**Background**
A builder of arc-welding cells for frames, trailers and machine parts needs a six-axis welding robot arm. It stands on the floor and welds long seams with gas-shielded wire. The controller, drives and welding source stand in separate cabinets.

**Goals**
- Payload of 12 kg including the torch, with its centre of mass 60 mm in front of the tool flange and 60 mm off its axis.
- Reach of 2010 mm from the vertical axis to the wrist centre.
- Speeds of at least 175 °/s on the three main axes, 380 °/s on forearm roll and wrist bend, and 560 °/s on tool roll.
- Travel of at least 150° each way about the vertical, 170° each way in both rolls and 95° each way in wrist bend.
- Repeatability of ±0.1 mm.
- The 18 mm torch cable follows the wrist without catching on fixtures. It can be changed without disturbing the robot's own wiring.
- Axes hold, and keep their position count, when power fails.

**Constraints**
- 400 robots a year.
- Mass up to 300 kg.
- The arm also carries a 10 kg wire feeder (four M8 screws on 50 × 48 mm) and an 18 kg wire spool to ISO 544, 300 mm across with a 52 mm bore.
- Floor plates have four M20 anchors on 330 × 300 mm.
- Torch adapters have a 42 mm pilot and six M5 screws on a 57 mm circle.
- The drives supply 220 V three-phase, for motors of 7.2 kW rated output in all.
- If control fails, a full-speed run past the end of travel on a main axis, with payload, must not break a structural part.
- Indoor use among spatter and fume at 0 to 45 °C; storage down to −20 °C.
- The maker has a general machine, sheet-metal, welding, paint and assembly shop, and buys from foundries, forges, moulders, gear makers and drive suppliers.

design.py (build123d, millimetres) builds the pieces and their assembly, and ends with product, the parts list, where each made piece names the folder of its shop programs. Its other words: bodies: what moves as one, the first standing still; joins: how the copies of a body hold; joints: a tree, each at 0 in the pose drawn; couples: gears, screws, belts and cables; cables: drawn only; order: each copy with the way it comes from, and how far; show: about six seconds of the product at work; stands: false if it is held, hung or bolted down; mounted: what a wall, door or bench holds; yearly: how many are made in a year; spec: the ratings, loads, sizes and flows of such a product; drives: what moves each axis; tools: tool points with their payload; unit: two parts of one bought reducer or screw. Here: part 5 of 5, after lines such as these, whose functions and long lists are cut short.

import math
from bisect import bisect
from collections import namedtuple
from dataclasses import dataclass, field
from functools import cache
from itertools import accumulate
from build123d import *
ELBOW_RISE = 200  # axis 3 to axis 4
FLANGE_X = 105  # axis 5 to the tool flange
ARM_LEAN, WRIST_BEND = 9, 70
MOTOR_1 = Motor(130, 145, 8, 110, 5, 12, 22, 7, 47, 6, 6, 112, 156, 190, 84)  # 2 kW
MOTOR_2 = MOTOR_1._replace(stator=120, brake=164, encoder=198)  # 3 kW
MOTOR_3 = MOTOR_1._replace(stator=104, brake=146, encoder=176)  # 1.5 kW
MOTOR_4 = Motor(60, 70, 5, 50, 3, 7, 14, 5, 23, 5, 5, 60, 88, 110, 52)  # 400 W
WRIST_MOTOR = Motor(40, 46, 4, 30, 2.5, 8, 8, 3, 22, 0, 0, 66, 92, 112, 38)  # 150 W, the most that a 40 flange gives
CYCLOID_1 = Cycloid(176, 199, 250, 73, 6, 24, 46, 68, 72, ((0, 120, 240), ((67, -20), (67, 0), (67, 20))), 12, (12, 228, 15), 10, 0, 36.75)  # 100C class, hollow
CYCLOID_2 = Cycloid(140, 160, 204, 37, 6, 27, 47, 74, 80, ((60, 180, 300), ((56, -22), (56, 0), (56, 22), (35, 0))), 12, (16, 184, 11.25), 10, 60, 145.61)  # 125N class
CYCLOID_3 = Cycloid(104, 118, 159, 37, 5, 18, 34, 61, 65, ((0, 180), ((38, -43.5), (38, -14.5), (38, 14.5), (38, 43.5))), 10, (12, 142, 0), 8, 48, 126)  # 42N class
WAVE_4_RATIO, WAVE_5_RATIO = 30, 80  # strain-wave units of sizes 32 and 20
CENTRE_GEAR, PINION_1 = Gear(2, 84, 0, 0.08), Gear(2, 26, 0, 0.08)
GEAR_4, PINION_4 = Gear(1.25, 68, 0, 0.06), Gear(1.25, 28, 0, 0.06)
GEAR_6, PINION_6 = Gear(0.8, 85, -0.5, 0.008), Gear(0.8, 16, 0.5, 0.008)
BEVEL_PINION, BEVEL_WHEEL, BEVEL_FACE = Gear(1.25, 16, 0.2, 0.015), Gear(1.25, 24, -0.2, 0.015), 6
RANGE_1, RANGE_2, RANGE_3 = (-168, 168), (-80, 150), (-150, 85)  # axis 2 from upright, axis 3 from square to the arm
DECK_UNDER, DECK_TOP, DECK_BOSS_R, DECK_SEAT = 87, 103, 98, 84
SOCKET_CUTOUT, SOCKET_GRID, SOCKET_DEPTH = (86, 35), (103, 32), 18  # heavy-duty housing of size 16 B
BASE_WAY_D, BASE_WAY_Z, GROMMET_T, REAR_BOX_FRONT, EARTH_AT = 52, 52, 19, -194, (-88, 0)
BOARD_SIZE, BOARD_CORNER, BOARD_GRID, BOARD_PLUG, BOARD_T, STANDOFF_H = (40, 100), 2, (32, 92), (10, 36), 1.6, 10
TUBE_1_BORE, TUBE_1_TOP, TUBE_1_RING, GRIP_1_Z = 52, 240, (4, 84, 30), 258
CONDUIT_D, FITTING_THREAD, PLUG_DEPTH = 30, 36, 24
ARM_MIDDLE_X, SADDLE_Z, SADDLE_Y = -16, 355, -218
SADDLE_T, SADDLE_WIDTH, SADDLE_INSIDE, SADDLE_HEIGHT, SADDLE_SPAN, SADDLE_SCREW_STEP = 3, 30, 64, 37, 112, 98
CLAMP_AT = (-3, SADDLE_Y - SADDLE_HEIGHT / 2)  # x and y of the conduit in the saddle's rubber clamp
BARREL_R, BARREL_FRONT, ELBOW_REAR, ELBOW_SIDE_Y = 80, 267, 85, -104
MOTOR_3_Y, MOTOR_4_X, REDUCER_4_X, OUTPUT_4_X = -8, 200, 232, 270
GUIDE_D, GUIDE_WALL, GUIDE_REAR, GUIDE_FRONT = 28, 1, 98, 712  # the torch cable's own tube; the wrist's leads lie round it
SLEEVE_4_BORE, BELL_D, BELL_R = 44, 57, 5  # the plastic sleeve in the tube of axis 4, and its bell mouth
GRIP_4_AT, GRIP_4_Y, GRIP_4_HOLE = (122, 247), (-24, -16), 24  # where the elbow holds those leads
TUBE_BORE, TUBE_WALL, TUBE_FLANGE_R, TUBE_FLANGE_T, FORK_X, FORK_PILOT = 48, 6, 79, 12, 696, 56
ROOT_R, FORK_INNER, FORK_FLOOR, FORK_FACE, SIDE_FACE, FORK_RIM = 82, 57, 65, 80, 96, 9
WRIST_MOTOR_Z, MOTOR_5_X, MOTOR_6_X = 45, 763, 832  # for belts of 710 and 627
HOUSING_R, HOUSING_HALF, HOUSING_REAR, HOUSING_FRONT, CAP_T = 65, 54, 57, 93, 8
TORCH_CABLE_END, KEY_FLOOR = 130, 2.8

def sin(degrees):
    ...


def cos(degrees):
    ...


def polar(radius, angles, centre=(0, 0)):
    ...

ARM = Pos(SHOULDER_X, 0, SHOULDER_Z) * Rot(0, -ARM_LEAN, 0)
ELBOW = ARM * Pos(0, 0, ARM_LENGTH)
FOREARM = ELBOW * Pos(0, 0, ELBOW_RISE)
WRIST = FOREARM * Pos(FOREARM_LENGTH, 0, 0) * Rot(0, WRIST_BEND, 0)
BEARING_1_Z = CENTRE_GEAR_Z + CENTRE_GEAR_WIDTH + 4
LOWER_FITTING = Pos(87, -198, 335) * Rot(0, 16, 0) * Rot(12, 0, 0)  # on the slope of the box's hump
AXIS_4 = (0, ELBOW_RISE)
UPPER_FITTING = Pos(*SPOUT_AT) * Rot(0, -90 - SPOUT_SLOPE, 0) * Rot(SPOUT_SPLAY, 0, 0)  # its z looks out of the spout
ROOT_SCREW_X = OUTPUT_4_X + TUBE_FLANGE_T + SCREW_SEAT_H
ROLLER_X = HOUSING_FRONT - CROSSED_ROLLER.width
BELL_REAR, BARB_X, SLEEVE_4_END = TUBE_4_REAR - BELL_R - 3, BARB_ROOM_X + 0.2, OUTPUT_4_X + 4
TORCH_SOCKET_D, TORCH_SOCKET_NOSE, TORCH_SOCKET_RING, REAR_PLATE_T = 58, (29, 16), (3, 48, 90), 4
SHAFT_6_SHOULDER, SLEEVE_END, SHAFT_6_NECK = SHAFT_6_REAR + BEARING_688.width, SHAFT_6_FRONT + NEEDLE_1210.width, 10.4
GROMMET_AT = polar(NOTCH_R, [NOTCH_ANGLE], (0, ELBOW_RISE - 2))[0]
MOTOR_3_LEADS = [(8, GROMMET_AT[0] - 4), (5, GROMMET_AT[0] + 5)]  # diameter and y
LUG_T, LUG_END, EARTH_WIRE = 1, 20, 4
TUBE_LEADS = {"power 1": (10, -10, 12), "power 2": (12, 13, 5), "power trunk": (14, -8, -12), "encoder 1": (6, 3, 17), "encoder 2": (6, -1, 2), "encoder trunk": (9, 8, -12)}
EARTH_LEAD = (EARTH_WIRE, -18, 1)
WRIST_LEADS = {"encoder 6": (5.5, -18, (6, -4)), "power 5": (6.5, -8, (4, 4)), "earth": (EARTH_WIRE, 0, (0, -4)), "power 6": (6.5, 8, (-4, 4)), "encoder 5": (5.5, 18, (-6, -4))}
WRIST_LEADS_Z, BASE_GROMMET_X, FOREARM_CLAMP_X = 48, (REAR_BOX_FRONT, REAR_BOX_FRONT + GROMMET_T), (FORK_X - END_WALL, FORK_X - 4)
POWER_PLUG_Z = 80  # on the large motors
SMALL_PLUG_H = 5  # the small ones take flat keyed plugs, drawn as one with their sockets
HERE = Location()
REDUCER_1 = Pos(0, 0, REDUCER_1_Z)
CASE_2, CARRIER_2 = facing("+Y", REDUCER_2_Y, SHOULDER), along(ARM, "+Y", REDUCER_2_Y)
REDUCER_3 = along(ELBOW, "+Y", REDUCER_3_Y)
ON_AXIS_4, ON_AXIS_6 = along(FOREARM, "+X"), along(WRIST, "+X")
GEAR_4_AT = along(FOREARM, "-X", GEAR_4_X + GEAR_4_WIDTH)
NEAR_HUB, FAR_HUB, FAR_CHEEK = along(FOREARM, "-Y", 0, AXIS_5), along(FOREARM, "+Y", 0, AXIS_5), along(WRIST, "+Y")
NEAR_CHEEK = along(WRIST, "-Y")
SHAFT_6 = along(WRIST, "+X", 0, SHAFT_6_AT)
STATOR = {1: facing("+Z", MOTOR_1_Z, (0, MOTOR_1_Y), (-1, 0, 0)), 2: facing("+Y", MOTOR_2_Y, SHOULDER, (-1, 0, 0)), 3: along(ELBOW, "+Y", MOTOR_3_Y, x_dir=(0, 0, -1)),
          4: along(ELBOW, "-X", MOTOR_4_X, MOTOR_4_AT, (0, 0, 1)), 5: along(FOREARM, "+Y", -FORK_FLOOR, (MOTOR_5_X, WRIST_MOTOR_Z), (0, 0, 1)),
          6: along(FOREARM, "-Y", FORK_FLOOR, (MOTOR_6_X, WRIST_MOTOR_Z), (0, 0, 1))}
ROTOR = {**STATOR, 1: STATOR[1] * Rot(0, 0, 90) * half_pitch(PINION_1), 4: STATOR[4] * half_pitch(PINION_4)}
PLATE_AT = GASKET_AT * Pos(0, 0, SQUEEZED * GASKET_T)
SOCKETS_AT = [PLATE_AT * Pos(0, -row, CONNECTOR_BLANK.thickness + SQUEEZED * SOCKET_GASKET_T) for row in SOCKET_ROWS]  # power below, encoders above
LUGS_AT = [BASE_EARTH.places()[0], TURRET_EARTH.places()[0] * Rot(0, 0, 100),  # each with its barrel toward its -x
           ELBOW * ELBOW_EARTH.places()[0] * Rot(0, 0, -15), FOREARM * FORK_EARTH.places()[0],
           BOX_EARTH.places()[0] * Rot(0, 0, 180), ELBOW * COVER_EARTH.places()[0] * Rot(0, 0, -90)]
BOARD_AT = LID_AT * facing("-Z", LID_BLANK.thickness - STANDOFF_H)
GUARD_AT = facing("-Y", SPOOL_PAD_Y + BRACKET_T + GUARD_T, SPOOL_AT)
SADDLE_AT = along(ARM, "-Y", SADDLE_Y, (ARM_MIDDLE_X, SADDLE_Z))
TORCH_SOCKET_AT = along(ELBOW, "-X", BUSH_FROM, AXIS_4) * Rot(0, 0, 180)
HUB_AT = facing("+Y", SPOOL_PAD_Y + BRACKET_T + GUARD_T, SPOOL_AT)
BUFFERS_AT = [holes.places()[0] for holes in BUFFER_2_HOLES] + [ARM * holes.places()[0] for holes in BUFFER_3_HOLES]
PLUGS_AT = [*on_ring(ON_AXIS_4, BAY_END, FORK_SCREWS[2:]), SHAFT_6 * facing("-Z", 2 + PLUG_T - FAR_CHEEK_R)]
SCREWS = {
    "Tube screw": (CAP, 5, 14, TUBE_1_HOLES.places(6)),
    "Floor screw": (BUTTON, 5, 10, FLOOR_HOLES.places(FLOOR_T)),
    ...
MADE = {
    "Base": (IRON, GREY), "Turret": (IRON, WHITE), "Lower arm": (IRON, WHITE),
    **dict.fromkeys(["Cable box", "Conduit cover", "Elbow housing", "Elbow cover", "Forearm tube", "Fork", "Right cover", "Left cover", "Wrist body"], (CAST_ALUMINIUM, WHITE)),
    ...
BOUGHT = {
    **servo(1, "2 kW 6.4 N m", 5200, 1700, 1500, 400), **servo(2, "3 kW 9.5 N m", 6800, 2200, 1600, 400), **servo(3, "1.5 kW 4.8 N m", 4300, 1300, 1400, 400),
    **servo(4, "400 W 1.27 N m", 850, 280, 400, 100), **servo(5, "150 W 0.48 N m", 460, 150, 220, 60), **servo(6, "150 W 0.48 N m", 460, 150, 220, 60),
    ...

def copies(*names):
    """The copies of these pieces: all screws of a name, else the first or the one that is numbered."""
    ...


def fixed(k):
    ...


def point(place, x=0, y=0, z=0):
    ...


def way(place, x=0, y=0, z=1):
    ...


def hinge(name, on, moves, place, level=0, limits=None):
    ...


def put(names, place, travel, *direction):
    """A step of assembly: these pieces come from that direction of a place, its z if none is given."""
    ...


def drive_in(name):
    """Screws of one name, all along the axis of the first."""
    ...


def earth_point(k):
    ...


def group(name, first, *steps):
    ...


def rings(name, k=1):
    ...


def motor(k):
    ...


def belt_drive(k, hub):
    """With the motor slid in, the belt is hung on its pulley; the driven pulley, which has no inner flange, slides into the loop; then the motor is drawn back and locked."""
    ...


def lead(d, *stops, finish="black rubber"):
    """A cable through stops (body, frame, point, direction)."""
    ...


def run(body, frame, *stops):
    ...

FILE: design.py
# The cabinet is left out; it reaches the arm through the two sockets on the base. The wire feeder comes with the welding source: it is screwed to the pad on
#   the elbow and plugs into the socket there; its wire conduit starts in the spool bracket's lip and is clamped, with lead and hose, inside the lower arm.
# Rails: 220 V three-phase from one drive for each motor (rated / peak: 11 / 33 A, 15 / 45 A, 8 / 24 A, 2.8 / 8.4 A and twice 1.6 / 4.8 A);
#   24 V, 3.5 A from the six brake relays; 5 V, 1 A for the encoders; 3.6 V from the battery board when 5 V is off.
# Power socket: 40 A poles for motor 1 (3), motor 2 (6, two a phase) and motor 3 (3); 10 A poles for motors 4 to 6 (9 of 12); earth, which mates first.
# Encoder socket, 44 of 72 poles: supply, data pair and screen of each encoder (30), the battery (2), and a pair for each brake (12), which crosses to the power leads.
# Conduit plugs: earth, which mates first; 30 A poles for motor 3 (3); 10 A poles for motors 4 to 6 (9); 30 signal poles for four encoders (20), four brakes (8) and the battery (2).
# Motors 1 and 2: a power lead (phases and earth of 2.5 and 4 mm2, brake) and an encoder lead, up the tube in axis 1.
# Motors 3 to 6: a power trunk (3 x 2.5 and 9 x 0.75 mm2, earth, brakes) and an encoder trunk to the plug in the cable box, the conduit, then two leads each from
#   the plug in the elbow cover; those of motors 5 and 6 go through axis 4.
# The leads are robot cable for 360 degrees of twist a metre, gripped on both sides of each joint: 1.1 m apart for axis 1 (150 a metre), 0.63 m for axis 4 (300).
# The loop of axis 1 lies on the base's floor. The bow in the elbow holds 40 of slack, of which axis 4 draws 10. The conduit is clamped
#   between axes 2 and 3, with 565 below the clamp and 540 above it; each axis needs 530 at most.
# Battery board: a pair of wires to the encoder socket, where they join each encoder's lead.
# Earth: from the power socket, whose housing earths its plate, to a screw on the base and on to one on the turret; through the power trunk and both plugs' earth
#   contacts to screws in the cable box, the elbow, its cover and the fork. Each motor has its own core. The lower arm carries only the plastic conduit.
# The cabinet holds the mains breaker and the fuses of each rail, and each drive guards its motor against overload.
# Lifting: three slings on eyebolts in the turret, round the centre of gravity, with axis 2 at 50 back and axis 3 at 60 down; the shoulder's takes 120 kg.
# Torch: current, wire, gas and the collision switch's pair run in the torch cable. That switch and the stop buttons lie in the cabinet's
#   two-channel stop circuit, which cuts the drives and drops the brakes.
PLUS_X, PLUS_Y, PLUS_Z, MINUS_X, MINUS_Y = (1, 0, 0), (0, 1, 0), (0, 0, 1), (-1, 0, 0), (0, -1, 0)
POWER_LEAD, ENCODER_LEAD, TORCH_CABLE, EARTH = "#d9701c rubber", "#2f7d46 rubber", "black rubber", "#9bbf2a rubber"


def through_base_wall(x, y):
    return run("base", HERE, *(((level, y, BASE_WAY_Z - x), PLUS_X) for level in (BASE_GROMMET_X[0] - 3, BASE_GROMMET_X[1] + 3)))


SLACK_LOOP = [((-118, 48, 44), 75), ((0, 125, 32), 0), ((122, 0, 30), -90), ((0, -124, 28), 180), ((-52, -124, 28), 180), ((-116, -62, 28), 90),
              ((-60, 0, 27), 0)]  # the bundle's middle, and its heading


def up_axis_1(x, y, first=0):
    """Once round under the deck, up the cable tube and through the turret's grommet."""
    loop = [((u - y * sin(on), v + y * cos(on), z - x), (cos(on), sin(on), 0)) for (u, v, z), on in SLACK_LOOP[first:]]
    return [*run("base", HERE, *loop, ((x, y, DECK_SEAT + 2), PLUS_Z)), *run("turret", HERE, *(((x, y, GRIP_1_Z + z), PLUS_Z) for z in (-4, GROMMET_T + 3)))]


def from_base(name, *stops):
    """A lead from its socket to the turret."""
    (d, x, y), power = TUBE_LEADS[name], name.startswith("power")
    return lead(d, ("base", SOCKETS_AT[not power], (y * 1.7, 0, -SOCKET_DEPTH), (0, 0, -1)), *through_base_wall(x, y), *up_axis_1(x, y), *stops, finish=POWER_LEAD if power else ENCODER_LEAD)


def to_cable_box(x, y, side):
    return [*run("turret", HERE, ((x - 6, -62, 326), (-0.25, -1, -0.1)), ((x - 30, -115, 288), (-0.4, -1, -0.8)), ((x + 22, y, 251), (1, -0.25, 0))),
            ("turret", LOWER_FITTING, (side * 6, 0, -PLUG_DEPTH), PLUS_Z)]


def from_elbow_plug(angle, radius=11):
    return ("elbow", ELBOW * UPPER_FITTING, (radius * cos(angle), radius * sin(angle), -PLUG_DEPTH), (0, 0, -1))


def at_lug(body, k, direction=PLUS_X):
    return (body, LUGS_AT[k - 1], (-LUG_END, 0, LUG_T + 2), direction)


def to_motor_3(angle, x, y, end):
    return [from_elbow_plug(angle), *run("elbow", ELBOW, ((x, -100, 153), PLUS_Y), ((x, y - x + ELBOW_REAR + 3, 156), PLUS_Y), *(((ELBOW_REAR + k, y, GROMMET_AT[1]), MINUS_X) for k in (3, -7)),
                                         ((-15, end[1], 112), (-1, 0, -0.6)), ((-92, end[1], 0), (0, 0, -1)), (end, PLUS_X))]


def through_axis_4(name, angle):
    """Over motor 4, through the elbow's grommet, in a slack bow to the sleeve's bell mouth, along the torch guide, and through the forearm's clamp."""
    (_, y, (u, v)), k = WRIST_LEADS[name], list(WRIST_LEADS).index(name) - 2
    x, z, ring = GRIP_4_AT[0] + u, GRIP_4_AT[1] + v, (GUIDE_D + SLEEVE_4_BORE) / 4
    return [from_elbow_plug(*angle),
            *run("elbow", ELBOW, ((x, -130, 200), PLUS_Z), ((x, -92, z - 2), PLUS_Y), *(((x, level, z), PLUS_Y) for level in (GRIP_4_Y[0] - 2, GRIP_4_Y[1] + 2)),
                 ((x + 9, 40 + v + 1.5 * k, ELBOW_RISE + 13 - k), (1.15, 0.25, -1)), ((BELL_REAR + BELL_R, *polar(ring, [-20 - 22 * k], AXIS_4)[0]), PLUS_X)),
            *run("forearm", FOREARM, ((ROOT_SCREW_X + 6, *polar(ring, [-5 - 22 * k])[0]), PLUS_X), ((480, *polar(ring + 8, [48 - 18 * k])[0]), (1, -0.08, 0.12)),
                 *(((level, y, WRIST_LEADS_Z), PLUS_X) for level in (FOREARM_CLAMP_X[0] - 4, FORK_X - 2)))]


def to_wrist_motor(name, angle):
    """Up into the motors' bay and along under the hatch to a plug."""
    (d, y, _), k, m = WRIST_LEADS[name], int(name[-1]), WRIST_MOTOR
    level = m.stator - 10 if name.startswith("power") else (m.brake + m.encoder) / 2
    (x, end), top = ((MOTOR_5_X, level - FORK_FLOOR), (MOTOR_6_X, FORK_FLOOR - level))[k - 5], WRIST_MOTOR_Z + (m.square + d) / 2
    return lead(d, *through_axis_4(name, (angle,)), *run("forearm", FOREARM, ((716, y, 54), (1, 0, 0.55)), ((736, y + (end - y) * 0.5, top - 3), (1, (end - y) / 30, 0.3)), ((x - 7, end, top), PLUS_X)),
                finish=POWER_LEAD if name.startswith("power") else ENCODER_LEAD)


LARGE_PLUG, TORCH_BOW = MOTOR_1.square / 2 + 14, (985, 30)
CABLES = [
    lead(CONDUIT_D, ("turret", LOWER_FITTING, (0, 0, 3), PLUS_Z),
         *run("lower arm", ARM, ((-8, -251, -74), (0.7, -0.2, 0.8)), ((38, -251, 50), PLUS_Z), ((12, -241, 262), (-0.2, 0.04, 1)),
              *(((*CLAMP_AT, SADDLE_Z + side * (SADDLE_WIDTH / 2 + 2)), PLUS_Z) for side in (-1, 1)), ((-13, -240, 445), (-0.1, 0, 1)), ((-19, -229, 650), (0, 0.03, 1)), ((32, -228, 785), (0.58, 0.36, 1))),
         ("elbow", ELBOW * UPPER_FITTING, (0, 0, 3), (0, 0, -1))),
    from_base("power 1", *run("turret", HERE, ((-46, 24, 320), (-1, 0.45, 0.1))), ("turret", STATOR[1], (LARGE_PLUG, 23, POWER_PLUG_Z), MINUS_Y)),
    from_base("power 2", *run("turret", HERE, ((40, 10, 370), (0.4, 0.1, 1))), ("turret", STATOR[2], (LARGE_PLUG, -23, POWER_PLUG_Z), PLUS_Y)),
    from_base("power trunk", *to_cable_box(-8, -188, -1)),
    from_base("encoder 1", *run("turret", HERE, ((-30, 30, 350), (-0.5, 0.2, 1))), ("turret", STATOR[1], (LARGE_PLUG, 10.5, (MOTOR_1.brake + MOTOR_1.encoder) / 2), MINUS_Y)),
    from_base("encoder 2", *run("turret", HERE, ((30, 20, 380), (0.5, 0.2, 1)), ((79, 90, 440), (0.1, 1, 0.5))),
         ("turret", STATOR[2], (LARGE_PLUG, -10.5, (MOTOR_2.brake + MOTOR_2.encoder) / 2), PLUS_Y)),
    from_base("encoder trunk", *to_cable_box(8, -172, 1)),
    lead(6, ("base", SOCKETS_AT[1], (38, 0, -SOCKET_DEPTH), (0, 0, -1)), ("base", SOCKETS_AT[0], (34, -27, -SOCKET_DEPTH - 30), PLUS_Y), ("base", SOCKETS_AT[0], (30, 0, -SOCKET_DEPTH), PLUS_Z)),  # brakes
    lead(EARTH_WIRE, ("base", SOCKETS_AT[0], (38, 0, -SOCKET_DEPTH), (0, 0, -1)), *through_base_wall(*EARTH_LEAD[1:]), at_lug("base", 1), finish=EARTH),
    lead(EARTH_WIRE, at_lug("base", 1, MINUS_X), *run("base", HERE, ((-128, 24, 76), (0, 1, -0.2))), *up_axis_1(*EARTH_LEAD[1:], 1),
         *run("turret", HERE, ((-40, -4, 302), (-1, -0.3, 0)), ((-70, -14, 268), (-0.5, -0.1, -1)), ((-96, 0, 232), (-0.6, 0.8, -0.4))), at_lug("turret", 2), finish=EARTH),
    lead(EARTH_WIRE, from_elbow_plug(0, 3), *run("elbow", ELBOW, ((160, -100, 152), (0.2, 1, 0)), ((188, -66, 144), (0.6, 1, -0.1))), at_lug("elbow", 3), finish=EARTH),
    lead(EARTH_WIRE, *through_axis_4("earth", (180, 3)),
         *run("forearm", FOREARM, ((712, 0, WRIST_LEADS_Z), PLUS_X), ((732, 22, 48), (0.2, 1, -0.1)), ((742, 55, 38), (0.3, 1, -0.3)), ((740, 71, 19), (0, 0, -1))), at_lug("forearm", 4), finish=EARTH),
    lead(EARTH_WIRE, ("turret", LOWER_FITTING, (-12, 0, -PLUG_DEPTH), (0, 0, -1)), *run("turret", HERE, ((45, -175, 294), (-1, 0.8, 0)), ((5, -132, 299), (-1, 0.6, 0))), at_lug("turret", 5), finish=EARTH),
    lead(EARTH_WIRE, from_elbow_plug(90, 4), *run("elbow", ELBOW, ((125, -136, 165), (1, 0, 1)), ((160, -138, 195), (0.4, 0, 1))), at_lug("elbow", 6), finish=EARTH),
    # The battery wires hang in a loop, so that the lid lifts out with the cells still connected.
    *[lead(1.6, ("base", BOARD_AT, (BOARD_PLUG[0] + pin, BOARD_PLUG[1], BOARD_T), PLUS_Z),
           *run("base", HERE, ((-222, -58 + pin, 85), (0.2, -0.2, -1)), ((-248, -60 + pin, 40), MINUS_X), ((-272, -46 + pin, 80), (0, 0.3, 1))),
           ("base", SOCKETS_AT[1], (-34, 3 * pin, -SOCKET_DEPTH), PLUS_Z), finish=finish)
      for pin, finish in ((-1, "red rubber"), (1, "black rubber"))],
    lead(MOTOR_3_LEADS[0][0], *to_motor_3(0, 120, MOTOR_3_LEADS[0][1], (-23, MOTOR_3_Y + POWER_PLUG_Z, -LARGE_PLUG))),
    lead(MOTOR_3_LEADS[1][0], *to_motor_3(45, 129, MOTOR_3_LEADS[1][1], (-10.5, MOTOR_3_Y + (MOTOR_3.brake + MOTOR_3.encoder) / 2, -LARGE_PLUG))),
    *[lead(5, from_elbow_plug(angle), *run("elbow", ELBOW, ((MOTOR_4_X - level + 4, -128, 205), PLUS_Z), ((MOTOR_4_X - level + 2, -100, 232), PLUS_Y)),
           ("elbow", STATOR[4], ((MOTOR_4.square + SMALL_PLUG_H) / 2, -7, level), PLUS_Y), finish=finish)
      for angle, level, finish in ((135, MOTOR_4.stator - 10, POWER_LEAD), (180, (MOTOR_4.brake + MOTOR_4.encoder) / 2, ENCODER_LEAD))],
    *[to_wrist_motor(*route) for route in (("power 5", 90), ("encoder 5", 225), ("power 6", 270), ("encoder 6", 315))],
    # The torch cable is cut for the straight wrist, with 5 to spare; as the wrist bends it bows out between the fork's members.
    lead(18, ("elbow", TORCH_SOCKET_AT, (0, 0, -TORCH_SOCKET_NOSE[1]), (0, 0, -1)),
         *run("forearm", FOREARM, ((OUTPUT_4_X + 20, 0, 0), PLUS_X), ((FORK_X, 0, 0), PLUS_X), ((880, 0, 0), PLUS_X), ((TORCH_BOW[0], 0, TORCH_BOW[1]), PLUS_X)),
         ("wrist", ON_AXIS_6, (0, 0, HOUSING_REAR), PLUS_Z), ("flange", ON_AXIS_6, (0, 0, TORCH_CABLE_END), PLUS_Z), finish=TORCH_CABLE),
]

DOWN = (0, 0, -1)
ORDER = [
    {"put": ["Base-1"]},
    put("Stop pin", HERE, 110), put("Stop pin apron", HERE, 40), put("Base buffer", HERE, 40), drive_in("Axis 1 drain plug"), {"put": ["Harness grommet-1"], "in_place": "opened"}, *earth_point(1),
    group("battery lid", "Battery lid", put([f"Standoff-{k}" for k in (1, 2, 3, 4)], HERE, 20), put("Battery board", BOARD_AT, 20), drive_in("Board screw")),
    put("Lid gasket", HERE, 20), put("@battery lid", HERE, 50), drive_in("Lid screw"),
    group("connector plate", "Connector plate", put(["Socket gasket-1", "Socket gasket-2"], PLATE_AT, 20), put(["Power socket", "Encoder socket"], PLATE_AT, 40), drive_in("Socket screw")),
    put("Connector gasket", PLATE_AT, 20), put("@connector plate", PLATE_AT, 50), drive_in("Connector plate screw"),
    group("reducer 1", ["Reducer 1 case", "Reducer 1 carrier", "Reducer 1 input"], put("Centre gear", HERE, 50), drive_in("Centre gear screw"), put(rings("Centre bearing"), HERE, 20),
          put("Case 1 O-ring", HERE, 90), put("Carrier 1 O-ring", HERE, 10, *DOWN)),
    group("turret", "Turret", put("Axis 1 seal", HERE, 100, *DOWN), put("@reducer 1", HERE, 90, *DOWN), drive_in("Case 1 screw"), drive_in("Axis 1 grease plug"),
          drive_in("Axis 2 grease plug"), *earth_point(2), *[put(f"Axis 2 buffer-{k + 1}", BUFFERS_AT[k], 20) for k in (0, 1)]),
    put("@turret", HERE, 110), drive_in("Carrier 1 screw"),
    group("base cable tube", "Base cable tube", {"put": ["Tube O-ring-1"], "in_place": "opened"}), put("@base cable tube", HERE, 170, *DOWN), drive_in("Tube screw"),
    {"put": ["Harness grommet-2"], "in_place": "opened"}, put("Base floor", HERE, 20, *DOWN), drive_in("Floor screw"),
    group("cable box", "Cable box", put("Conduit plug-1", LOWER_FITTING, 40), *earth_point(5)),
    put("@cable box", HERE, 40, 0, -1, 0), put("Cable box screw", CASE_2, 340),
    group("motor 1", motor(1), put("Motor O-ring-1", HERE, 60, *DOWN), put("Axis 1 pinion", HERE, 50, *DOWN), put("Pinion 1 washer", HERE, 10, *DOWN), drive_in("Pinion 1 screw")),
    put("@motor 1", HERE, 150), drive_in("Motor 1 screw"),
    group("lower arm", "Lower arm", put(["Carrier 2 O-ring", "Carrier 3 O-ring"], CASE_2, 40), put(["Reducer 2 case", "Reducer 2 carrier"], CASE_2, 40), drive_in("Carrier 2 screw"),
          put(["Reducer 3 case", "Reducer 3 carrier"], CASE_2, 40), drive_in("Carrier 3 screw"), put(["Case 2 O-ring", "Case 3 O-ring"], CASE_2, 50), drive_in("Arm grease plug"),
          *[put(f"Axis 3 buffer-{k - 1}", BUFFERS_AT[k], 20) for k in (2, 3)]),
    put("@lower arm", CASE_2, 200, *DOWN), drive_in("Case 2 screw"),
    group("motor 2", motor(2), put("Motor O-ring-2", STATOR[2], 60, *DOWN), put("Reducer 2 input", ROTOR[2], 60, *DOWN), drive_in("Input gear 2 screw")),
    put("@motor 2", STATOR[2], 160), drive_in("Motor 2 screw"),
    group("reducer 4", ["Reducer 4 case", "Reducer 4 output", "Reducer 4 wave generator"], put("Axis 4 gear", GEAR_4_AT, 20), drive_in("Gear 4 screw"),
          put("Case 4 O-ring", GEAR_4_AT, 25), put("Output 4 O-ring", ON_AXIS_4, 15), drive_in("Axis 4 drain plug"), put("Forearm dowel-1", ON_AXIS_4, 15)),
    group("motor 4", motor(4), put("Motor 4 O-ring", STATOR[4], 30, *DOWN), put("Axis 4 pinion", ROTOR[4], 30, *DOWN), put("Pinion 4 washer", ROTOR[4], 10, *DOWN), drive_in("Pinion 4 screw")),
    group("elbow", "Elbow housing", *earth_point(3), put("Axis 4 seal", ON_AXIS_4, 80), put("@reducer 4", ON_AXIS_4, 70), drive_in("Case 4 screw"), put("@motor 4", STATOR[4], 160), drive_in("Motor 4 screw"),
          put("Elbow cable tube", ON_AXIS_4, 100), put("Lead sleeve", ON_AXIS_4, 200, *DOWN),
          drive_in("Axis 3 grease plug"), drive_in("Axis 4 grease plug"), {"put": ["Wrist lead grommet-1"], "in_place": "opened"}),
    put("@elbow", REDUCER_3, 80), drive_in("Case 3 screw"),
    group("motor 3", motor(3), put("Motor O-ring-3", STATOR[3], 60, *DOWN), put("Reducer 3 input", ROTOR[3], 60, *DOWN), drive_in("Input gear 3 screw")),
    put("@motor 3", STATOR[3], 130), drive_in("Motor 3 screw"),
    put("Forearm tube", ON_AXIS_4, 30), put("Forearm screw", ON_AXIS_4, 450), put("Forearm clamp", ON_AXIS_4, 25), put("Forearm dowel-2", ON_AXIS_4, 15),
    group("pinion shaft", "Eccentric sleeve", put(rings("Shaft bearing"), SHAFT_6, 15, *DOWN), put("Needle bearing", SHAFT_6, 20),
          put("Pinion shaft", SHAFT_6, 65), put("Bevel shim-1", SHAFT_6, 20, *DOWN)),
    group("flange", "Axis 6 gear", put("Wrist liner", ON_AXIS_6, 40), put(rings("Crossed roller"), ON_AXIS_6, 30), put("Tool flange", ON_AXIS_6, 25),
          drive_in("Flange screw"), put("Tool dowel", ON_AXIS_6, 15)),
    group("wrist cap", "Wrist cap", put("Axis 6 front seal", ON_AXIS_6, 15)),
    group("wrist", "Wrist body", put("Wrist dowel", NEAR_CHEEK, 15), put("Axis 6 rear seal", ON_AXIS_6, 40)),
    group("cartridge", "Bevel cartridge", put(rings("Bevel bearing"), FAR_CHEEK, 30, *DOWN), put("Bevel shim-2", FAR_CHEEK, 15, *DOWN), put("Bevel pinion", FAR_CHEEK, 40, *DOWN)),
    group("support cap", "Support cap", put(rings("Support bearing"), FAR_HUB, 20, *DOWN)),
    *[group(f"motor {k}", motor(k), put(f"Motor plate-{k - 4}", STATOR[k], 30, *DOWN), drive_in(f"Motor {k} screw"), put(f"Motor {k} pulley", STATOR[k], 30, *DOWN),
            put(f"Pulley set screw-{k - 4}", SCREWS["Pulley set screw"][3][k - 5], 10)) for k in (5, 6)],
    group("fork", "Fork", put("Torch guide", ON_AXIS_4, 30, *DOWN), *earth_point(4)),
    put("@fork", ON_AXIS_4, 640), put("Fork screw", ON_AXIS_4, 450), put(["Access plug-1", "Access plug-2"], ON_AXIS_4, 15),
    put("@wrist", ON_AXIS_6, 130), put(["Reducer 5 case", "Reducer 5 output", "Reducer 5 wave generator"], NEAR_HUB, 50), drive_in("Case 5 screw"), drive_in("Cheek screw"),
    put("End cap", FAR_CHEEK, 70),
    {"put": ["Bevel wheel-1"], "path": [[-8 * v for v in way(ON_AXIS_6)], [0, 70, 0]]},
    put("@pinion shaft", ON_AXIS_6, 100), put("Bevel wheel screw", SHAFT_6, 80, *DOWN), put("Access plug-3", PLUGS_AT[2], 15), put("Sleeve set screw", WRIST, 60),
    put("@flange", ON_AXIS_6, 50), put("@wrist cap", ON_AXIS_6, 25), drive_in("Wrist cap screw"),
    put("@cartridge", FAR_CHEEK, 50), drive_in("Cartridge screw"), put("@support cap", FAR_HUB, 40), drive_in("Support cap screw"),
    put("Pulley spacer", FAR_HUB, 20), put("Pulley key", FAR_CHEEK, 5, 1, 0, 0), *belt_drive(5, NEAR_HUB), *belt_drive(6, FAR_HUB),
    put("Motor hatch", FOREARM, 20), drive_in("Hatch screw"),
    put("Right cover", NEAR_HUB, 30), drive_in("Right cover screw"), put("Left cover", FAR_HUB, 30), drive_in("Left cover screw"),
    group("rear plate", "Elbow rear plate", {"put": ["Elbow grommet-1"], "in_place": "opened"}, put("Guide bush", TORCH_SOCKET_AT, 45), put("Torch cable socket", TORCH_SOCKET_AT, 25),
          drive_in("Torch socket screw")),
    put("@rear plate", TORCH_SOCKET_AT, 45), drive_in("Rear plate screw"),
    group("elbow cover", "Elbow cover", put("Conduit plug-2", ELBOW * UPPER_FITTING, 40), *earth_point(6)),
    put("@elbow cover", HERE, 30, 0, -1, 0), drive_in("Elbow cover screw"),
    group("saddle", "Conduit saddle", put("Conduit clamp", SADDLE_AT, 45, *DOWN)),
    put("@saddle", SADDLE_AT, 30), drive_in("Saddle screw"), put("Conduit cover", SADDLE_AT, 80), drive_in("Conduit cover screw"),

    group("spool holder", "Spool bracket", put("Spool guard", GUARD_AT, 90, *DOWN), drive_in("Guard screw"), put("Spool hub", GUARD_AT, 30, *DOWN), drive_in("Spool hub screw"),
          put("Spool nut", HUB_AT, 30)),
    put("@spool holder", CASE_2, 40), drive_in("Bracket screw"),
    put("Torch mount", ON_AXIS_6, 20), drive_in("Torch mount screw"), put("Shock sensor", ON_AXIS_6, 20), put("Torch neck", ON_AXIS_6, 30),
]

# axis, rated and peak torque, speed
DRIVES = [(1, 600, 1800, 195), (2, 1100, 2700, 197), (3, 410, 1020, 205), (4, 54, 100, 425), (5, 24, 51, 425), (6, 12, 24, 629)]
PAYLOAD_KG, SPOOL_KG, FEEDER_KG, G = 12, 18, 10, 9.81

product = {
    "name": "Six-axis arc-welding robot, 12 kg, 2010 mm",
    "yearly": 400,
    "pieces": {**{name: {"folder": name.lower().replace(" ", "_"), "material": material, "finish": finish} for name, (material, finish) in MADE.items()}, **BOUGHT},
    "bodies": {
        "base": ["Base-1"],
        "turret": copies("Turret", "Reducer 1 case", "Case 1 O-ring", "Case 1 screw", "Centre bearing outer ring", "Axis 1 seal", "Axis 1 grease plug", *fixed(1), "Motor 1 screw", "Cable box",
                         "Cable box screw", "Conduit plug-1", "Spool bracket", "Bracket screw", "Spool guard", "Guard screw", "Spool hub", "Spool hub screw", "Spool nut", "Reducer 2 case",
                         "Case 2 O-ring", "Case 2 screw", *fixed(2), "Motor 2 screw", "Motor O-ring-1", "Motor O-ring-2", "Axis 2 grease plug", "Earth lug-2", "Earth screw-2",
                         "Earth lug-5", "Earth screw-5", "Harness grommet-2", "Axis 2 buffer-1", "Axis 2 buffer-2"),
        "centre gear": copies("Reducer 1 input", "Centre gear", "Centre gear screw", "Centre bearing inner ring"),
        "rotor 1": copies("Motor 1 rotor", "Axis 1 pinion", "Pinion 1 washer", "Pinion 1 screw"),
        "rotor 2": copies("Motor 2 rotor", "Reducer 2 input", "Input gear 2 screw"),
        "lower arm": copies("Lower arm", "Reducer 2 carrier", "Carrier 2 O-ring", "Carrier 2 screw", "Reducer 3 carrier", "Carrier 3 O-ring", "Carrier 3 screw", "Arm grease plug",
                            "Conduit saddle", "Conduit clamp", "Saddle screw", "Conduit cover", "Conduit cover screw", "Axis 3 buffer-1", "Axis 3 buffer-2"),
        "elbow": copies("Elbow housing", "Reducer 3 case", "Case 3 O-ring", "Case 3 screw", *fixed(3), "Motor 3 screw", *fixed(4), "Motor 4 screw", "Reducer 4 case", "Case 4 screw", "Axis 4 seal",
                        "Axis 4 grease plug", "Elbow cover", "Elbow cover screw", "Conduit plug-2", "Wrist lead grommet", "Elbow rear plate", "Rear plate screw", "Elbow grommet", "Torch cable socket",
                        "Guide bush", "Torch socket screw", "Motor O-ring-3", "Motor 4 O-ring", "Case 4 O-ring", "Axis 3 grease plug", "Earth lug-3", "Earth screw-3", "Earth lug-6", "Earth screw-6"),
        "rotor 3": copies("Motor 3 rotor", "Reducer 3 input", "Input gear 3 screw"),
        "gear 4": copies("Reducer 4 wave generator", "Axis 4 gear", "Gear 4 screw"),
        "rotor 4": copies("Motor 4 rotor", "Axis 4 pinion", "Pinion 4 washer", "Pinion 4 screw"),
        "forearm": copies("Forearm tube", "Reducer 4 output", "Elbow cable tube", "Lead sleeve", "Forearm screw", "Fork", "Fork screw", "Right cover", "Right cover screw", "Left cover", "Left cover screw",
                          *fixed(5), *fixed(6), "Motor 5 screw", "Motor 6 screw", "Motor plate-1", "Motor plate-2", "Plate 5 screw", "Plate 6 screw", "Axis 5 belt", "Axis 6 belt",
                          "Reducer 5 case", "Case 5 screw", "Support cap", "Support cap screw", "Support bearing outer ring", "Output 4 O-ring", "Forearm clamp", "Earth lug-4", "Earth screw-4",
                          "Forearm dowel-1", "Forearm dowel-2", "Torch guide", "Access plug-1", "Access plug-2", "Motor hatch", "Hatch screw", "Axis 4 drain plug"),
        "rotor 5": copies("Motor 5 rotor", "Motor 5 pulley", "Pulley set screw-1"),
        "rotor 6": copies("Motor 6 rotor", "Motor 6 pulley", "Pulley set screw-2"),
        "pulley 5": copies("Reducer 5 wave generator", "Axis 5 pulley", "Pulley screw-1"),
        "wrist": copies("Wrist body", "Reducer 5 output", "Cheek screw", "Wrist dowel", "End cap", "Bevel cartridge", "Cartridge screw", "Support bearing inner ring", "Bevel bearing outer ring",
                        "Shaft bearing outer ring", "Needle bearing", "Eccentric sleeve", "Sleeve set screw", "Access plug-3", "Axis 6 rear seal", "Crossed roller outer ring", "Wrist cap",
                        "Axis 6 front seal", "Wrist cap screw"),
        "bevel pinion": copies("Bevel pinion", "Bevel bearing inner ring", "Pulley spacer", "Pulley key", "Axis 6 pulley", "Bevel shim-2", "Pulley screw-2"),
        "pinion shaft": copies("Pinion shaft", "Bevel wheel", "Bevel wheel screw", "Bevel shim-1", "Shaft bearing inner ring"),
        "flange": copies("Tool flange", "Axis 6 gear", "Wrist liner", "Crossed roller inner ring", "Flange screw", "Tool dowel", "Torch mount", "Torch mount screw", "Shock sensor", "Torch neck"),
    },
    "joins": [[*copies(a, b), "press"] for a, b in [
        *((f"Standoff-{k}", "Battery lid") for k in (1, 2, 3, 4)), ("Centre bearing inner ring", "Reducer 1 input"), ("Axis 1 seal", "Turret"), ("Axis 4 seal", "Elbow housing"),
        ("Axis 6 rear seal", "Wrist body"), ("Axis 6 front seal", "Wrist cap"), ("End cap", "Wrist body"), ("Support bearing inner ring", "Bevel cartridge"),
        ("Support bearing outer ring", "Support cap"), ("Bevel bearing outer ring", "Bevel cartridge"), ("Shaft bearing outer ring", "Eccentric sleeve"), ("Needle bearing", "Eccentric sleeve"),
        ("Crossed roller inner ring", "Axis 6 gear"), ("Tool dowel", "Tool flange"), ("Centre bearing outer ring", "Turret"),
        ("Forearm dowel-1", "Reducer 4 output"), ("Forearm dowel-2", "Forearm tube"), ("Stop pin", "Base"), ("Base buffer", "Stop pin"), ("Stop pin apron", "Stop pin"),
        ("Wrist dowel", "Wrist body"), ("Lead sleeve", "Elbow cable tube"), ("Conduit clamp", "Conduit saddle"),
        ("Harness grommet-1", "Base"), ("Harness grommet-2", "Turret"), ("Elbow grommet", "Elbow rear plate"), ("Wrist lead grommet", "Elbow housing"), ("Forearm clamp", "Forearm tube"),
        ("Access plug-1", "Fork"), ("Access plug-2", "Fork"), ("Access plug-3", "Wrist body")]] + [[*copies("Torch guide", "Fork"), "glue"], [*copies("Lead sleeve", "Elbow cable tube"), "snap"]],
    # Axes 1 to 3 have a buffered hard stop beyond each limit. The wrist's three have none, as is usual: axes 4 and 6 turn more than once round.
    "joints": [
        hinge("axis 1", "base", "turret", REDUCER_1, 36, list(RANGE_1)),
        hinge("axis 2", "turret", "lower arm", CASE_2, 40, [ARM_LEAN + limit for limit in RANGE_2]),
        hinge("axis 3", "lower arm", "elbow", REDUCER_3, 30, list(RANGE_3)),
        hinge("axis 4", "elbow", "forearm", ON_AXIS_4, REDUCER_4_X + 12, [-190, 190]),
        hinge("axis 5", "forearm", "wrist", FAR_HUB, 0, [-110 - WRIST_BEND, 130 - WRIST_BEND]),
        hinge("axis 6", "wrist", "flange", ON_AXIS_6, ROLLER_X + 6, [-190, 190]),
        hinge("centre gear", "turret", "centre gear", HERE, BEARING_1_Z),
        hinge("gear 4", "elbow", "gear 4", ON_AXIS_4, REDUCER_4_X),
        hinge("pulley 5", "forearm", "pulley 5", FAR_HUB, -FORK_FLOOR),
        hinge("pinion shaft", "wrist", "pinion shaft", SHAFT_6, SHAFT_6_SHOULDER),
        hinge("bevel pinion", "wrist", "bevel pinion", FAR_HUB, FORK_FLOOR),
        *[hinge(f"rotor {k}", on, f"rotor {k}", STATOR[k], 10) for k, on in {1: "turret", 2: "turret", 3: "elbow", 4: "elbow", 5: "forearm", 6: "forearm"}.items()],
    ],
    "couples": [
        {"follows": "centre gear", "drive": "axis 1", "ratio": -CYCLOID_1.ratio, "between": copies("Reducer 1 input", "Reducer 1 carrier"), "unit": True},
        {"follows": "rotor 1", "drive": "centre gear", "ratio": -CENTRE_GEAR.teeth / PINION_1.teeth, "between": copies("Axis 1 pinion", "Centre gear")},
        {"follows": "rotor 2", "drive": "axis 2", "ratio": CYCLOID_2.ratio, "between": copies("Reducer 2 input", "Reducer 2 carrier"), "unit": True},
        {"follows": "rotor 3", "drive": "axis 3", "ratio": -CYCLOID_3.ratio, "between": copies("Reducer 3 input", "Reducer 3 carrier"), "unit": True},
        {"follows": "gear 4", "drive": "axis 4", "ratio": -WAVE_4_RATIO, "between": copies("Reducer 4 wave generator", "Reducer 4 output"), "unit": True},
        {"follows": "rotor 4", "drive": "gear 4", "ratio": GEAR_4.teeth / PINION_4.teeth, "between": copies("Axis 4 pinion", "Axis 4 gear")},
        {"follows": "pulley 5", "drive": "axis 5", "ratio": -WAVE_5_RATIO, "between": copies("Reducer 5 wave generator", "Reducer 5 output"), "unit": True},
        {"follows": "rotor 5", "drive": "pulley 5", "between": copies("Motor 5 pulley", "Axis 5 pulley"), "belt": "Axis 5 belt-1"},
        {"follows": "pinion shaft", "drive": "axis 6", "ratio": -GEAR_6.teeth / PINION_6.teeth, "between": copies("Pinion shaft", "Axis 6 gear")},
        {"follows": "bevel pinion", "drive": "pinion shaft", "ratio": -BEVEL_WHEEL.teeth / BEVEL_PINION.teeth, "between": copies("Bevel pinion", "Bevel wheel")},
        # This belt crosses axis 5, so motor 6 also turns 4 times for each turn of that axis; the controller allows for it
        {"follows": "rotor 6", "drive": "bevel pinion", "between": copies("Motor 6 pulley", "Axis 6 pulley"), "belt": "Axis 6 belt-1"},
    ],
    # Motor torque x ratio x 0.8, or the gearing's own rating where that is less; at full speed the motors run at 3300 to 5700 of their 5000 or 6000 rpm.
    # With payload and feeder at full reach, axis 2 holds 930 to 960 N m. The controller keeps axis 3 under 16 rad/s2, which leaves 520 N m of tilt on reducer 4's bearing (580).
    "drives": [{"joint": f"axis {k}", "by": copies(f"Motor {k} stator", f"Motor {k} rotor"), "rated": rated, "peak": peak, "speed": speed, "brake": True, **({"with": "axis 5"} if k == 6 else {})}
               for k, rated, peak, speed in DRIVES],
    "tools": [{"on": "Tool flange-1", "at": point(ON_AXIS_6, z=FLANGE_X), "payload_kg": PAYLOAD_KG}],
    "cables": CABLES,
    "order": ORDER,
    "show": [{"move": {"axis 1": -40, "axis 2": 35, "axis 3": 15, "axis 5": -35}, "seconds": 1.3},
             {"move": {"axis 1": -30, "axis 2": 52, "axis 3": 8, "axis 4": -35, "axis 5": -50, "axis 6": -100}, "seconds": 0.9},
             {"move": {"axis 1": 30, "axis 4": 35, "axis 6": 100}, "seconds": 2.4, "steady": True},
             {"move": {f"axis {k}": 0 for k in range(1, 7)}, "seconds": 1.5}],
    "stands": False,
    "mounted": ["Base-1"],
    "spec": {"grams": 260000, "volts": 220, "watts": 7200,
             "loads": [{"on": piece, "newtons": round(kg * G), "way": list(DOWN)} for piece, kg in (("Tool flange-1", PAYLOAD_KG), ("Spool hub-1", SPOOL_KG), ("Elbow housing-1", FEEDER_KG))]
             + [{"joint": f"axis {k}", "newton_metres": rated} for k, rated, *_ in DRIVES]},
}
